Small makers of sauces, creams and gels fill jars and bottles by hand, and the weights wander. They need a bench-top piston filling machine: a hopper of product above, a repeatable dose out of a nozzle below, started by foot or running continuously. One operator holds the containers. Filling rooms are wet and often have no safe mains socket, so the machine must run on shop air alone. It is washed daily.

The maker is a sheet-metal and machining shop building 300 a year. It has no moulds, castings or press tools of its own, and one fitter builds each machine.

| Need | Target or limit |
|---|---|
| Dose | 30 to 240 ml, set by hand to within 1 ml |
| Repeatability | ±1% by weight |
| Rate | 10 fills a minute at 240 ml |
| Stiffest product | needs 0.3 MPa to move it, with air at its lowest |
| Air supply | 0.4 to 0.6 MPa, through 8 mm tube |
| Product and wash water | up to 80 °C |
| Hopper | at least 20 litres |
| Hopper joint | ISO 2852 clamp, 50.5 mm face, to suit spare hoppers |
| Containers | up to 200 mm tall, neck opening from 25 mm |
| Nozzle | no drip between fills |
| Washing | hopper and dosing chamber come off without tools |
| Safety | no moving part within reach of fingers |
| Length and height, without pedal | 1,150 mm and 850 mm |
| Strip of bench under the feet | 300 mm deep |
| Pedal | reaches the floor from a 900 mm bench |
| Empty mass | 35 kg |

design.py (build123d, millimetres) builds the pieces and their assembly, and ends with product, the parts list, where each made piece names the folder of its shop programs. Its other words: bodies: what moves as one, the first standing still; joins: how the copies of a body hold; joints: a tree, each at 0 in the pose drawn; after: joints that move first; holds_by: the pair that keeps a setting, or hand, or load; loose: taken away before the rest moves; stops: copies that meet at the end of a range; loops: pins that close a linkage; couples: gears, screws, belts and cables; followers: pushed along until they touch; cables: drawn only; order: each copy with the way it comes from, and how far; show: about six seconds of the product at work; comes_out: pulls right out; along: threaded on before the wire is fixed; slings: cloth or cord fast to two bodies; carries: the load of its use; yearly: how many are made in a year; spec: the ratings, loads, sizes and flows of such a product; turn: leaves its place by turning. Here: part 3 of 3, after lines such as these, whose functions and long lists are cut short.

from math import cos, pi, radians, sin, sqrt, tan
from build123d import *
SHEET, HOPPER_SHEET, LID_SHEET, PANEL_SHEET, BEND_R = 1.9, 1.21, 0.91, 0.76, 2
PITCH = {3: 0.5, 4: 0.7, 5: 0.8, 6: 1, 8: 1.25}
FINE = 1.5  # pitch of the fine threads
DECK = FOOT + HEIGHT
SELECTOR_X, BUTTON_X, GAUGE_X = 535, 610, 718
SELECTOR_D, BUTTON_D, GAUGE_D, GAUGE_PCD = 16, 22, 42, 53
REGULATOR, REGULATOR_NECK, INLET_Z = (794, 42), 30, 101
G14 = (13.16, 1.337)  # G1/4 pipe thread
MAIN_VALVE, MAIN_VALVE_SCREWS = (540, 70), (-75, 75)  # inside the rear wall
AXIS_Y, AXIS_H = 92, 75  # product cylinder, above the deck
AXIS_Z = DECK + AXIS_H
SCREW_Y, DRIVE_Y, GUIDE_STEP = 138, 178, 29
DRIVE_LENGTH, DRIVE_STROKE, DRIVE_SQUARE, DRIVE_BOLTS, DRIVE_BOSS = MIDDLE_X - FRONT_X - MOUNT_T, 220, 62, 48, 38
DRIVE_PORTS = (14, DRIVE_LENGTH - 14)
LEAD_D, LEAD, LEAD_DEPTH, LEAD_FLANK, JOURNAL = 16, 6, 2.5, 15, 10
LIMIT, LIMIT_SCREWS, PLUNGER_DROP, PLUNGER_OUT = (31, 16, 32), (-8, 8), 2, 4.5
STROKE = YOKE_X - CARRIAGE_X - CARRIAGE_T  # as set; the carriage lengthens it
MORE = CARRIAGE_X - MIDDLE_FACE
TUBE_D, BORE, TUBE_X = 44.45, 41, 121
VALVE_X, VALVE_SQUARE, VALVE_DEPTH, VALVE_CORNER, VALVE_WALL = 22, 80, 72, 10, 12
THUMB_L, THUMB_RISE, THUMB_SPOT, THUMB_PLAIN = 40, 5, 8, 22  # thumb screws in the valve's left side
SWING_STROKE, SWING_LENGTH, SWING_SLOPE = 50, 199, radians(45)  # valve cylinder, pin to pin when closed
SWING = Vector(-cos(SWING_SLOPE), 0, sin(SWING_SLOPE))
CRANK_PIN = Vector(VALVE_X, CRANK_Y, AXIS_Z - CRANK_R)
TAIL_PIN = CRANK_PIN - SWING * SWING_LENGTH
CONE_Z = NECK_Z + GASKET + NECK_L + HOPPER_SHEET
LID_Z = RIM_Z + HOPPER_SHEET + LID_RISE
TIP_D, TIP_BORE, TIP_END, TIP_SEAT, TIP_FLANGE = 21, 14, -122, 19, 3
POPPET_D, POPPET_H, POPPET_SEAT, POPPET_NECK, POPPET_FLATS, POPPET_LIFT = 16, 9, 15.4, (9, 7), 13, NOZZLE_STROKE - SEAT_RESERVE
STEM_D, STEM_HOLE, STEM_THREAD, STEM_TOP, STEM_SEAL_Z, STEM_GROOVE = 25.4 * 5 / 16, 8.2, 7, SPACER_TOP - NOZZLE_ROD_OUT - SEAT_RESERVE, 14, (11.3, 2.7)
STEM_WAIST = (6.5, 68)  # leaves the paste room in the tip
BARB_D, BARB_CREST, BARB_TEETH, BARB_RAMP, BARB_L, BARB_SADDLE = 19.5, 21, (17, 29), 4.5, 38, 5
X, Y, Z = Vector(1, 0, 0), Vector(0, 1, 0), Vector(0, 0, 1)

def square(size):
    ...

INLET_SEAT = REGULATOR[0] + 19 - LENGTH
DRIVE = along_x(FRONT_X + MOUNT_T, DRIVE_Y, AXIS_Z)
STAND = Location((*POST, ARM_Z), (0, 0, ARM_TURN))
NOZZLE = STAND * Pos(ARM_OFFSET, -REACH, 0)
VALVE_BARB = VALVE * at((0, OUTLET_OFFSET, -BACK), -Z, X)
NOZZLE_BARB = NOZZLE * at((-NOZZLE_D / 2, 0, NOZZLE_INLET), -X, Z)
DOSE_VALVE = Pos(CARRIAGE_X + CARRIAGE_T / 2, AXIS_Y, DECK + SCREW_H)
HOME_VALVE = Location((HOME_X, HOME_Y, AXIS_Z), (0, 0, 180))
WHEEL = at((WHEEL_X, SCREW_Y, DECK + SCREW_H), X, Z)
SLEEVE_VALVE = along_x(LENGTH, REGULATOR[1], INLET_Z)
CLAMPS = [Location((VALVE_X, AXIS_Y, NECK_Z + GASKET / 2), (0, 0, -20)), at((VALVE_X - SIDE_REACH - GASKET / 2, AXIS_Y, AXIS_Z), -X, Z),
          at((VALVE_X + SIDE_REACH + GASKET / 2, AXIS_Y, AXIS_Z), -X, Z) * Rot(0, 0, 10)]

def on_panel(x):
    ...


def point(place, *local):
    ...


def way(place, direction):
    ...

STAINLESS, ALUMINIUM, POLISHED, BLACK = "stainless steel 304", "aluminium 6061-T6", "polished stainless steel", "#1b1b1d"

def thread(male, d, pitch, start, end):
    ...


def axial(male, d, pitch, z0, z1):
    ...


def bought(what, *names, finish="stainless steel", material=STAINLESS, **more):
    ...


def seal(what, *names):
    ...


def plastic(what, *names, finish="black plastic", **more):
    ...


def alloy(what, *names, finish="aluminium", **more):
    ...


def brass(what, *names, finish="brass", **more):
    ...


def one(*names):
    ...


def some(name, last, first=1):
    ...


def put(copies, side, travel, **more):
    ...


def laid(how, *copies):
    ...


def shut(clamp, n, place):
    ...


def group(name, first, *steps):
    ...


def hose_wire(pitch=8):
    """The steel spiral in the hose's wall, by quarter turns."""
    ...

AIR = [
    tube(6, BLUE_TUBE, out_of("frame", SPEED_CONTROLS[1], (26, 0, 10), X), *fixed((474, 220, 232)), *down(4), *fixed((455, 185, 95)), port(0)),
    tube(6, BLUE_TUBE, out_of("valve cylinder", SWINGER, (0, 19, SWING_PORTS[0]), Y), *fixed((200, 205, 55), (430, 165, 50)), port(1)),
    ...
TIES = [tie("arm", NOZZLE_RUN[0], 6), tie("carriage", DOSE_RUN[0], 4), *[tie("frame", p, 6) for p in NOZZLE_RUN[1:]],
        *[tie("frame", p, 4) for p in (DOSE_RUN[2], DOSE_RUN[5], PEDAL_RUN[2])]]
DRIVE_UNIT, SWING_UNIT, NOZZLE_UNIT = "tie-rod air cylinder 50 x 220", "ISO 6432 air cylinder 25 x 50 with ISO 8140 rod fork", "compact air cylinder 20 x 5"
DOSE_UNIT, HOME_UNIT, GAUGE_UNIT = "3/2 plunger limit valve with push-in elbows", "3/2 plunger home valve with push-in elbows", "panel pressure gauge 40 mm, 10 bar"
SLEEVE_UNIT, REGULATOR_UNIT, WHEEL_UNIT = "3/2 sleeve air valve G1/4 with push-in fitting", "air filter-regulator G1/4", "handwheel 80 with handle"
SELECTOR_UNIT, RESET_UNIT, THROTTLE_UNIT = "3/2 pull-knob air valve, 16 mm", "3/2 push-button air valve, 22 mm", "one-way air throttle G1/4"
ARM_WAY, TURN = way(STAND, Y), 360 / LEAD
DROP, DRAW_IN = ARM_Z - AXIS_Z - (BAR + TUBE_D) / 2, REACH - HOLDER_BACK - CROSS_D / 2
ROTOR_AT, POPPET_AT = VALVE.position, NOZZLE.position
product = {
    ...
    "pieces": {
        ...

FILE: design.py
        **bought("ISO4017 M6x12", "Piston screw"),
        **bought("ISO4762 M6x16", "Stand screw"),
        **bought("ISO4762 M6x20", "Guide screw"),
        **bought("ISO4762 M6x25", "Drive screw", "Striker screw"),
        **bought("knurled thumb screw M5 x 40 with dog point", "Thumb screw", threads=[axial(True, 5, PITCH[5], 0, 2.5 - THUMB_L)]),
        **bought("ISO4762 M8x16", "Mount screw"),
        **bought("ISO7380 M3x8", "Gauge screw"),
        **bought("ISO7380 M5x10", "Knob screw"),
        **bought("ISO7380 M5x12", "Guard screw", "Main valve screw"),
        **bought("ISO7380 M6x25", "Post screw"),
        **bought("ISO4026 M5x6", "Set screw"),
        **bought("ISO4032 M3", "Gauge nut"),
        **bought("ISO4032 M5", "Flange nut"),
        **bought("ISO10511 M4", "Home valve nut"),
        **bought("ISO7089 M4", "Home valve washer"),
        **bought("ISO4035 M16x1.5", "Drive nut", "Selector nut"),
        **bought("ISO7040 M8", "Rod nut", "Pedestal nut"),
        **bought("DIN1587 M6", "Wheel nut"),
        **bought("heavy washer DIN 7349 M6", "Wheel washer", "Piston washer", "Crank washer"),
        **bought("ISO7089 M8", "Mount washer", "Rod washer", "Pedestal washer"),
        **bought("wide washer ISO 7093 M10", "Thrust washer"),
        **bought("DIN6799 6", "Pin clip"),
        **bought("spring clip pin 10 x 20 for an ISO 8140 fork", "Fork pin", material="stainless spring steel 301"),
        **bought("FOOT 14x3", "Foot", finish="black rubber", material="rubber"),
        **bought("rubber grommet for an 11 mm hole", "Grommet", finish="black rubber", material="rubber"),
        **seal("ORING 35x3.5", "Piston O-ring"),
        **seal("ORING 52x2.5", "Cover O-ring"),
        **seal("ORING 21x2.5", "Shaft O-ring"),

        **seal("ORING 7.5x2", "Stem O-ring"),
        **seal("ORING 16.5x1.5", "Tip O-ring"),
        **seal("ORING 10x1.8", "Spigot O-ring"),
        **seal("ISO 2852 gasket 50.5 for 38 mm tube", "Gasket"),
        **seal("ISO 2852 gasket 50.5 for 25 mm tube", "Side gasket"),
        **seal("sanitary clamp gasket 64 for 45 mm tube", "Cylinder gasket"),
        **bought("ISO 2852 hinged clamp 50.5 with wing nut", "Clamp", "Clamp back", finish=POLISHED),
        **bought("ISO 2852 hinged clamp 64 with wing nut", "Cylinder clamp", "Cylinder clamp back", finish=POLISHED),
        **bought("wire-reinforced food hose 19 x 25", "Hose", finish="clear", material="silicone", flexible=True),
        **bought("worm-drive hose clip 16-27", "Hose clip"),
        **plastic("ratchet lever M6 x 32", "Lock lever", grams=40, threads=[axial(True, 6, PITCH[6], 0, -32)]),
        **plastic("ratchet lever M6 x 45", "Clamp lever", grams=45, threads=[axial(True, 6, PITCH[6], 0, -45)]),
        **plastic("lid knob 58, M5", "Knob", threads=[axial(False, 5, PITCH[5], 0, 10)]),
        **plastic(WHEEL_UNIT, "Handwheel", "Wheel handle"),
        **alloy(DRIVE_UNIT, "Drive cylinder", grams=1500,
                threads=[thread(False, 6, PITCH[6], (*s, a), (*s, b)) for a, b in ((0, 16), (DRIVE_LENGTH, DRIVE_LENGTH - 16)) for s in square(DRIVE_BOLTS)]
                + [thread(False, *G14, (0, DRIVE_SQUARE / 2, u), (0, DRIVE_SQUARE / 2 - 11, u)) for u in DRIVE_PORTS]),
        **bought(DRIVE_UNIT, "Drive rod", finish="chrome", material="steel C45", grams=900, threads=[axial(True, 16, FINE, 0, 32)]),
        **plastic(THROTTLE_UNIT, "Speed control", finish="white plastic", threads=[axial(True, *G14, 0, -9)]),
        **brass(THROTTLE_UNIT, "Throttle needle"),
        **alloy(SWING_UNIT, "Valve cylinder"),
        **bought(SWING_UNIT, "Valve rod", finish="chrome", material="steel C45"),
        **alloy(NOZZLE_UNIT, "Nozzle cylinder"),
        **bought(NOZZLE_UNIT, "Nozzle rod", threads=[axial(False, 5, PITCH[5], STEM_TOP, STEM_TOP + 10)]),
        **alloy(DOSE_UNIT, "Dose valve"),
        **brass(DOSE_UNIT, "Dose plunger", "Dose nipple"),

        **plastic(DOSE_UNIT, "Dose elbow", finish="white plastic"),
        **alloy(HOME_UNIT, "Home valve", finish="black paint"),
        **brass(HOME_UNIT, "Home plunger", "Home nipple"),
        **plastic(HOME_UNIT, "Home elbow", finish="white plastic"),
        **plastic(GAUGE_UNIT, "Gauge", "Gauge pointer"),
        **bought(GAUGE_UNIT, "Gauge bezel", finish="chrome"),
        **plastic(GAUGE_UNIT, "Gauge dial", finish="white plastic"),
        **brass(SELECTOR_UNIT, "Selector", finish="chrome", threads=[axial(True, SELECTOR_D, FINE, 0, -40)]),
        **plastic(SELECTOR_UNIT, "Selector knob"),
        **alloy(RESET_UNIT, "Reset valve", finish="chrome", threads=[axial(True, BUTTON_D, 1, 0, -40)]),
        **plastic(RESET_UNIT, "Reset button", finish="#e0202a plastic"),
        **brass("panel nut M22 x 1", "Reset nut", finish="nickel", threads=[axial(False, BUTTON_D, 1, 0, 5)]),
        **alloy(REGULATOR_UNIT, "Regulator", finish="black paint", grams=220,
                threads=[axial(True, REGULATOR_NECK, FINE, 0, 12), thread(False, *G14, (19, 0, INLET_Z - DECK + SHEET), (6, 0, INLET_Z - DECK + SHEET))]),
        **plastic(REGULATOR_UNIT, "Regulator knob"),
        **plastic("panel nut M30 x 1.5", "Regulator nut", threads=[axial(False, REGULATOR_NECK, FINE, 0, 7)]),
        **brass(SLEEVE_UNIT, "Sleeve valve", finish="nickel", threads=[axial(True, *G14, INLET_SEAT, INLET_SEAT - 10)]),
        **alloy(SLEEVE_UNIT, "Sleeve", finish="copper"),
        **brass(SLEEVE_UNIT, "Inlet fitting"),
        **alloy("5/2 double-pilot air valve on a push-in manifold", "Main valve", grams=450,
                threads=[thread(False, 5, PITCH[5], (u, 0, 0), (u, -12, 0)) for u in MAIN_VALVE_SCREWS]),
        **alloy("3/2 foot valve", "Pedal", finish="dark grey paint", grams=450),
    },

    "bodies": {
        "frame": ["Base-1"],
        "ram": one("Yoke", "Yoke bush", "Striker", "Striker screw", "Drive rod", "Drive collar", "Drive nut", "Piston rod", "Rod washer", "Rod nut", "Piston", "Piston washer", "Piston screw")
        + ["Thrust washer-1", "Spigot O-ring-1", *some("Piston O-ring", 2)],
        "screw": one("Lead screw", "Handwheel", "Wheel handle", "Wheel washer", "Wheel nut"),
        "carriage": one("Carriage", "Lead nut", "Set screw", "Dose valve") + some("Dose valve screw", 2) + some("Dose elbow", 2) + some("Dose nipple", 2),
        "lock lever": ["Lock lever-1"],
        "dose plunger": ["Dose plunger-1"],
        "home plunger": ["Home plunger-1"],
        "rotor": one("Rotor", "Spindle", "Crank", "Crank washer", "Crank screw"),
        "valve cylinder": ["Valve cylinder-1"],
        "valve rod": one("Valve rod", "Fork pin"),
        "lid": one("Lid", "Knob", "Knob screw"),
        "cross clamp": ["Cross clamp-1", *some("Stand screw", 2)],
        "arm": one("Arm", "Holder", "Holder cap", "Nozzle body", "Stem O-ring", "Spacer", "Nozzle cylinder", "Tip", "Tip O-ring", "Union nut")
        + ["Nozzle barb-1", *some("Holder screw", 2), *some("Flange screw", 4), *some("Flange nut", 4), *some("Hose clip", 4, 3)],
        "poppet": one("Nozzle rod", "Stem", "Poppet"),
        "sleeve": ["Sleeve-1"],
        "regulator knob": ["Regulator knob-1"],
        "selector": ["Selector knob-1"],
        "reset": ["Reset button-1"],
    },
    "joins": [
        # TIG welds; those that the paste touches go right through, with purge gas behind
        *[[c, "Base-1", "weld"] for c in one("End wall", "Inlet wall", "Brace")],
        *[[c, "Brace-1", "weld"] for c in some("Lug", 2)],
        *[[c, "Valve body-1", "weld"] for c in one("Neck ferrule", "Side ferrule", "Reducer ferrule", "Barb")],
        ["Neck ferrule-2", "Hopper cone-1", "weld"], ["Hopper grid-1", "Hopper cone-1", "weld"], ["Hopper drum-1", "Hopper cone-1", "weld"], ["Hopper rim-1", "Hopper drum-1", "weld"],
        ["Cylinder ferrule-1", "Cylinder tube-1", "weld"], ["Nozzle barb-1", "Nozzle body-1", "weld"], ["Poppet-1", "Stem-1", "weld"],
        *[[c, "Base-1", "glue"] for c in ["Panel-1", *some("Foot", 4)]],
        ["Screw bush-1", "Middle mount-1", "press"], ["Screw bush-2", "End mount-1", "press"], ["Screw bush-3", "End mount-1", "press"],
        ["Yoke bush-1", "Yoke-1", "press"], ["Lead nut-1", "Carriage-1", "press"],
        ["Rotor bush-1", "Valve cover-1", "press"], ["Fork pin-1", "Valve rod-1", "snap"],
        ["Middle mount-1", "Cylinder tube-1", "clamp"], ["Post socket-1", "Post-1", "clamp"], ["Holder cap-1", "Nozzle body-1", "clamp"], ["Holder-1", "Nozzle body-1", "clamp"],
        *[[half, c, "clamp"] for half in ("Clamp-1", "Clamp back-1") for c in some("Neck ferrule", 2)],
        *[[half, c, "clamp"] for half in ("Clamp-2", "Clamp back-2") for c in one("Side ferrule", "Blank cap")],
        *[[half, c, "clamp"] for half in one("Cylinder clamp", "Cylinder clamp back") for c in one("Reducer ferrule", "Cylinder ferrule")],
        *[[c, "Hose-1", "clamp"] for c in some("Hose clip", 4) + one("Barb", "Nozzle barb")],  # the clips press the hose onto the barbs
    ],
    "joints": [
        # a quarter turn frees the carriage
        {"name": "lock", "type": "screw", "on": "carriage", "moves": "lock lever", "at": (DOSE_VALVE.position.X, SCREW_Y, AXIS_Z), "axis": Z, "pitch": PITCH[6], "range": [0, 24 * 360], "comes_out": True},
        {"name": "handwheel", "type": "hinge", "on": "frame", "moves": "screw", "at": WHEEL.position, "axis": X, "range": [-STROKE * TURN, MORE * TURN], "after": {"lock": 90}, "holds_by": one("Lock lever", "Guide rod")},
        {"name": "dose", "type": "slide", "on": "frame", "moves": "carriage", "at": WHEEL.position, "axis": X, "range": [-MORE, STROKE], "holds_by": one("Lock lever", "Guide rod")},
        {"name": "stroke", "type": "slide", "on": "frame", "moves": "ram", "at": DRIVE.position, "axis": -X, "range": [0, STROKE + MORE], "after": {"lock": 90, "handwheel": MORE * TURN}},
        {"name": "trip", "type": "slide", "on": "carriage", "moves": "dose plunger", "at": DOSE_VALVE.position, "axis": -X, "range": [0, PLUNGER_OUT]},
        {"name": "home", "type": "slide", "on": "frame", "moves": "home plunger", "at": HOME_VALVE.position, "axis": -X, "range": [0, PLUNGER_OUT - 0.5]},
        # air in their cylinders holds rotor and poppet
        {"name": "valve", "type": "hinge", "on": "frame", "moves": "rotor", "at": ROTOR_AT, "axis": Y, "range": [0, 90], "holds_by": "load"},
        {"name": "valve cylinder", "type": "hinge", "on": "frame", "moves": "valve cylinder", "at": TAIL_PIN, "axis": Y},
        {"name": "valve rod", "type": "slide", "on": "valve cylinder", "moves": "valve rod", "at": TAIL_PIN, "axis": SWING, "range": [0, SWING_STROKE]},
        # both rods turn freely in the cross clamp; no stop ends the swing, only the hose and the air tubes limit it
        {"name": "height", "type": "turn-slide", "on": "frame", "moves": "cross clamp", "at": STAND.position, "axis": Z, "range": {"slide": [-DROP, 110], "turn": [-60, 25]}, "comes_out": True, "holds_by": ["Stand screw-1", "Post-1"]},
        {"name": "reach", "type": "turn-slide", "on": "cross clamp", "moves": "arm", "at": POPPET_AT, "axis": -ARM_WAY, "range": {"slide": [-DRAW_IN, 115], "turn": [-45, 45]}, "comes_out": True, "holds_by": ["Stand screw-2", "Arm-1"]},
        {"name": "poppet", "type": "slide", "on": "arm", "moves": "poppet", "at": POPPET_AT, "axis": -Z, "range": [0, POPPET_LIFT], "holds_by": "load"},
        {"name": "lid", "type": "slide", "on": "frame", "moves": "lid", "at": (VALVE_X, AXIS_Y, LID_Z), "axis": Z, "range": [0, 60], "loose": True},
        {"name": "air", "type": "slide", "on": "frame", "moves": "sleeve", "at": SLEEVE_VALVE.position, "axis": X, "range": [0, 5]},
        {"name": "pressure", "type": "hinge", "on": "frame", "moves": "regulator knob", "at": (*REGULATOR, DECK), "axis": Z},
        {"name": "mode", "type": "slide", "on": "frame", "moves": "selector", "at": on_panel(SELECTOR_X).position, "axis": Y, "range": [0, 5]},
        {"name": "reset", "type": "slide", "on": "frame", "moves": "reset", "at": on_panel(BUTTON_X).position, "axis": Y, "range": [0, 3]},
    ],
    "stops": [
        {"joint": "stroke", "at": 0, "between": one("Drive rod", "Drive cylinder")},
        {"joint": "stroke", "at": STROKE + MORE, "between": one("Yoke", "Carriage")},
        {"joint": "dose", "at": -MORE, "between": one("Carriage", "Middle mount")},
        {"joint": "dose", "at": STROKE, "between": one("Carriage", "Yoke")},
        {"joint": "height.slide", "at": -DROP, "between": one("Arm", "Cylinder tube")},
        {"joint": "reach.slide", "at": -DRAW_IN, "between": one("Holder", "Cross clamp")},
        {"joint": "poppet", "at": 0, "between": one("Poppet", "Tip")},
        {"joint": "poppet", "at": POPPET_LIFT, "between": one("Nozzle rod", "Nozzle cylinder")},
        *[{"joint": "valve", "at": a, "between": one("Valve rod", "Valve cylinder")} for a in (0, 90)],
    ],
    "loops": [{"between": ["valve rod", "rotor"], "at": CRANK_PIN, "axis": Y}],
    "couples": [{"follows": "dose", "drive": "handwheel", "ratio": -1 / TURN, "between": one("Lead nut", "Lead screw")}],
    "followers": [{"joint": "trip", "between": one("Dose plunger", "Striker"), "toward": -1}, {"joint": "home", "between": one("Home plunger", "Yoke"), "toward": 1}],
    "carries": [{"on": ["Hopper cone-1"], "newtons": 250}],  # a full hopper
    "spec": {
        "size": [1030, 545, 740],
        "grams": 30000,
        "work": [{"drive": "stroke", "by": "fluid", "out": "stroke", "travel": STROKE + MORE, "newtons": 400, "rated": 820},
                 {"drive": "valve rod", "by": "fluid", "out": "valve", "travel": 90, "newtons": 3000, "rated": 245},
                 {"drive": "handwheel", "by": "hand", "out": "dose", "travel": STROKE + MORE, "newtons": 50}],
        # 6 bar of air gives 990 N, and 7.5 bar in the paste against a blocked nozzle
        "loads": [{"in": "Cylinder tube-1", "bar": 7.5}, {"in": "Valve body-1", "bar": 7.5}, {"on": "Carriage-1", "newtons": 1000, "way": -X}],
        "flows": [{"of": "paste", "bar": 0.1, "in": (VALVE_X, AXIS_Y, CONE_Z), "out": (TUBE_X + 10, AXIS_Y, AXIS_Z), "open": {"valve": 0}, "shut": {"valve": 90}, "bore": 20},
                  {"of": "paste", "bar": 7.5, "in": (TUBE_X + 10, AXIS_Y, AXIS_Z), "out": point(VALVE_BARB, 0, 0, BARB_L - 2), "open": {"valve": 90}, "shut": {"valve": 0}, "bore": 10},
                  {"of": "paste", "bar": 7.5, "in": point(NOZZLE_BARB, 0, 0, BARB_L - 2), "out": point(NOZZLE, (TIP_BORE + STEM_WAIST[0]) / 4, 0, TIP_END + 12), "open": {"poppet": POPPET_LIFT}}],
    },
    "slings": [["Hose-1", "frame", "arm"]],
    "cables": [*AIR, *TIES, hose_wire()],
    # O-rings are stretched or folded into their grooves, the hose is pushed onto its barbs, and each clamp swings shut on its hinge as one unit
    "order": [
        {"put": ["Base-1"]},
        group("brace", "Brace-1", put(some("Lug", 2), Z, 20)), put("@brace", -X, 200),
        put("End wall-1", -X, 10), put("Inlet wall-1", X, 10),
        put(some("Foot", 4), -Z, 5), put(some("Grommet", 6), Z, 10), put("Grommet-7", X, 10), put("Panel-1", -Y, 10),
        put(one("Gauge", "Gauge bezel", "Gauge dial", "Gauge pointer"), -Y, 45), put(some("Gauge screw", 3), -Y, 15), put(some("Gauge nut", 3), Y, 50),
        put(one("Selector", "Selector knob"), -Y, 45), put("Selector nut-1", Y, 45),
        put(one("Reset valve", "Reset button"), -Y, 45), put("Reset nut-1", Y, 45),
        put(one("Regulator", "Regulator knob"), -Z, 190), put("Regulator nut-1", Z, 50), put(one("Sleeve valve", "Sleeve", "Inlet fitting"), X, 25),
        put("Main valve-1", -Y, 30), put(some("Main valve screw", 2), Y, 15),
        group("carriage", "Carriage-1", put("Lead nut-1", -X, 35), put("Set screw-1", Y, 12),
              put("Lead screw-1", X, 130, lead=LEAD, at=WHEEL.position)),
        group("ram", "Yoke-1", put("Yoke bush-1", -X, 40), put("Striker-1", -Z, 10), put("Striker screw-1", -Z, 30), put("Piston rod-1", -X, 55), put("Rod washer-1", X, 15), put("Rod nut-1", X, 15)),
        group("piston", "Piston-1", laid("opened", "Spigot O-ring-1", *some("Piston O-ring", 2))),
        group("home valve", one("Home valve", "Home plunger") + some("Home elbow", 2) + some("Home nipple", 2),
              put("Bracket-1", Y, 10), put(some("Home valve screw", 2), -Y, 30), put(some("Home valve washer", 2), Y, 10), put(some("Home valve nut", 2), Y, 10)),
        group("end mount", "End mount-1", put("Screw bush-2", -X, 12), put("Screw bush-3", X, 12), put("@home valve", -X, 10), put(some("Bracket screw", 2), -X, 12)),
        group("drive", "Middle mount-1", put("Screw bush-1", X, 12),
              put(one("Drive cylinder", "Drive rod"), -X, 300), put(some("Drive screw", 4), X, 30),
              *[put([f"Speed control-{n}", f"Throttle needle-{n}"], Z, 15) for n in (1, 2)],
              put("Front mount-1", -X, 10), put(some("Drive screw", 8, 5), -X, 30),
              put("@carriage", X, 280), put(some("Guide rod", 2), X, 330), {"put": some("Guide screw", 4, 3), "path": [X * -35, Y * -110]},
              put("Drive collar-1", X, 45), put("@ram", X, 500), put("Drive nut-1", X, 30),
              put("@end mount", X, 40), put(some("Guide screw", 2), X, 30),
              put("Thrust washer-1", -X, 250), put("@piston", -X, 250), put("Piston washer-1", -X, 10), put("Piston screw-1", -X, 35)),
        put("@drive", Z, 20), put(some("Mount washer", 6), -Z, 140), put(some("Mount screw", 6), -Z, 160),
        put(one("Dose valve", "Dose plunger") + some("Dose elbow", 2) + some("Dose nipple", 2), -Y, 40), put(some("Dose valve screw", 2), -Y, 30),
        group("cylinder", "Cylinder tube-1", put("Cylinder ferrule-1", -X, 10)), put("@cylinder", -X, 380),
        put(one("Valve cylinder", "Valve rod"), SWING, 180), {"put": ["Pivot pin-1"], "path": [Y * 29, Z * 22, X * 60, Z * -70]}, put("Pin clip-1", -X, 12),
        put(some("Pedestal stud", 2), Z, 20), put(some("Pedestal washer", 2), -Z, 20), put(some("Pedestal nut", 2), -Z, 20), put("Pedestal-1", Z, 50),
        group("cover", "Valve cover-1", put("Rotor bush-1", -Y, 45), laid("opened", "Cover O-ring-1", "Shaft O-ring-1"), put("Spindle-1", -Y, 60),
              put("Crank-1", Y, 12), put("Crank washer-1", Y, 10), put("Crank screw-1", Y, 15)),
        group("valve", "Valve body-1", put("Neck ferrule-1", Z, 10), put("Side ferrule-1", -X, 10), put("Reducer ferrule-1", X, 10), put("Barb-1", -Y, 10),
              put("Rotor-1", Y, 65), put("@cover", Y, 25), put(some("Cover screw", 4), Y, 25)),
        # from here to the side clamp all is done by hand, and is undone for washing; the cylinder slides back to let the valve in or out
        put("Cylinder gasket-1", -X, 10), put("@valve", Z, 100), put(some("Thumb screw", 2), -X, 45),
        *shut("Cylinder clamp", 1, CLAMPS[2]), put("Clamp lever-1", Z, 50), put("Fork pin-1", Y, 25),
        put("Side gasket-1", -X, 10), put("Blank cap-1", -X, 10), *shut("Clamp", 2, CLAMPS[1]),
        put("Guard-1", Z, 110), put(some("Guard screw", 2), Z, 15), put("Lock lever-1", Z, 35),
        put(one("Handwheel", "Wheel handle"), X, 32), put("Wheel washer-1", X, 12), put("Wheel nut-1", X, 12),
        put("Post socket-1", Y, 20), put("Post-1", Z, 65), put("Post screw-1", -Y, 30),
        group("tip", "Tip-1", laid("opened", "Tip O-ring-1")),
        group("poppet", "Stem-1", put("Poppet-1", -Z, 20)),
        group("nozzle drive", "Spacer-1", put(one("Nozzle cylinder", "Nozzle rod"), Z, 10), put(some("Flange screw", 4), Z, 65), put(some("Flange nut", 4), -Z, 45)),
        group("nozzle", "Nozzle body-1", put("Nozzle barb-1", way(NOZZLE, -X), 10), laid("opened", "Stem O-ring-1"), put("@nozzle drive", Z, 15),
              put("@tip", -Z, 55), put("Union nut-1", -Z, 60), put("@poppet", -Z, 190)),
        put("Cross clamp-1", Z, 115), put("Stand screw-1", way(STAND, -X), 15),
        group("arm", "Holder-1", put("Arm-1", ARM_WAY, 15)), put("@arm", -ARM_WAY, 120), put("Stand screw-2", way(STAND, X), 15),
        put("@nozzle", -ARM_WAY, 30), put("Holder cap-1", -ARM_WAY, 15), put(some("Holder screw", 2), -ARM_WAY, 30),
        laid("threaded", "Hose-1"), {"put": some("Hose clip", 4), "along": "Hose-1"},
        group("hopper", "Hopper cone-1", put("Neck ferrule-2", -Z, 10), put("Hopper grid-1", Z, 100), put("Hopper drum-1", Z, 10), put("Hopper rim-1", Z, 10)),
        put("Gasket-1", Z, 10), put("@hopper", Z, 20), *shut("Clamp", 1, CLAMPS[0]),
        group("lid", "Lid-1", put("Knob-1", Z, 10), put("Knob screw-1", -Z, 15)), put("@lid", Z, 20),
        put("Pedal-1", Y, 20),
    ],
    "show": [
        {"move": {"valve": 90, "poppet": POPPET_LIFT}, "seconds": 0.6},
        {"move": {"stroke": STROKE}, "seconds": 1.4, "steady": True},
        {"move": {"valve": 0, "poppet": 0}, "seconds": 0.6},
        {"move": {"stroke": 0}, "seconds": 1.4, "steady": True},
        {"move": {"lock": 90}, "seconds": 0.4},
        {"move": {"handwheel": 1440}, "seconds": 1.6},
        {"move": {"lock": 0}, "seconds": 0.4},
    ],
}
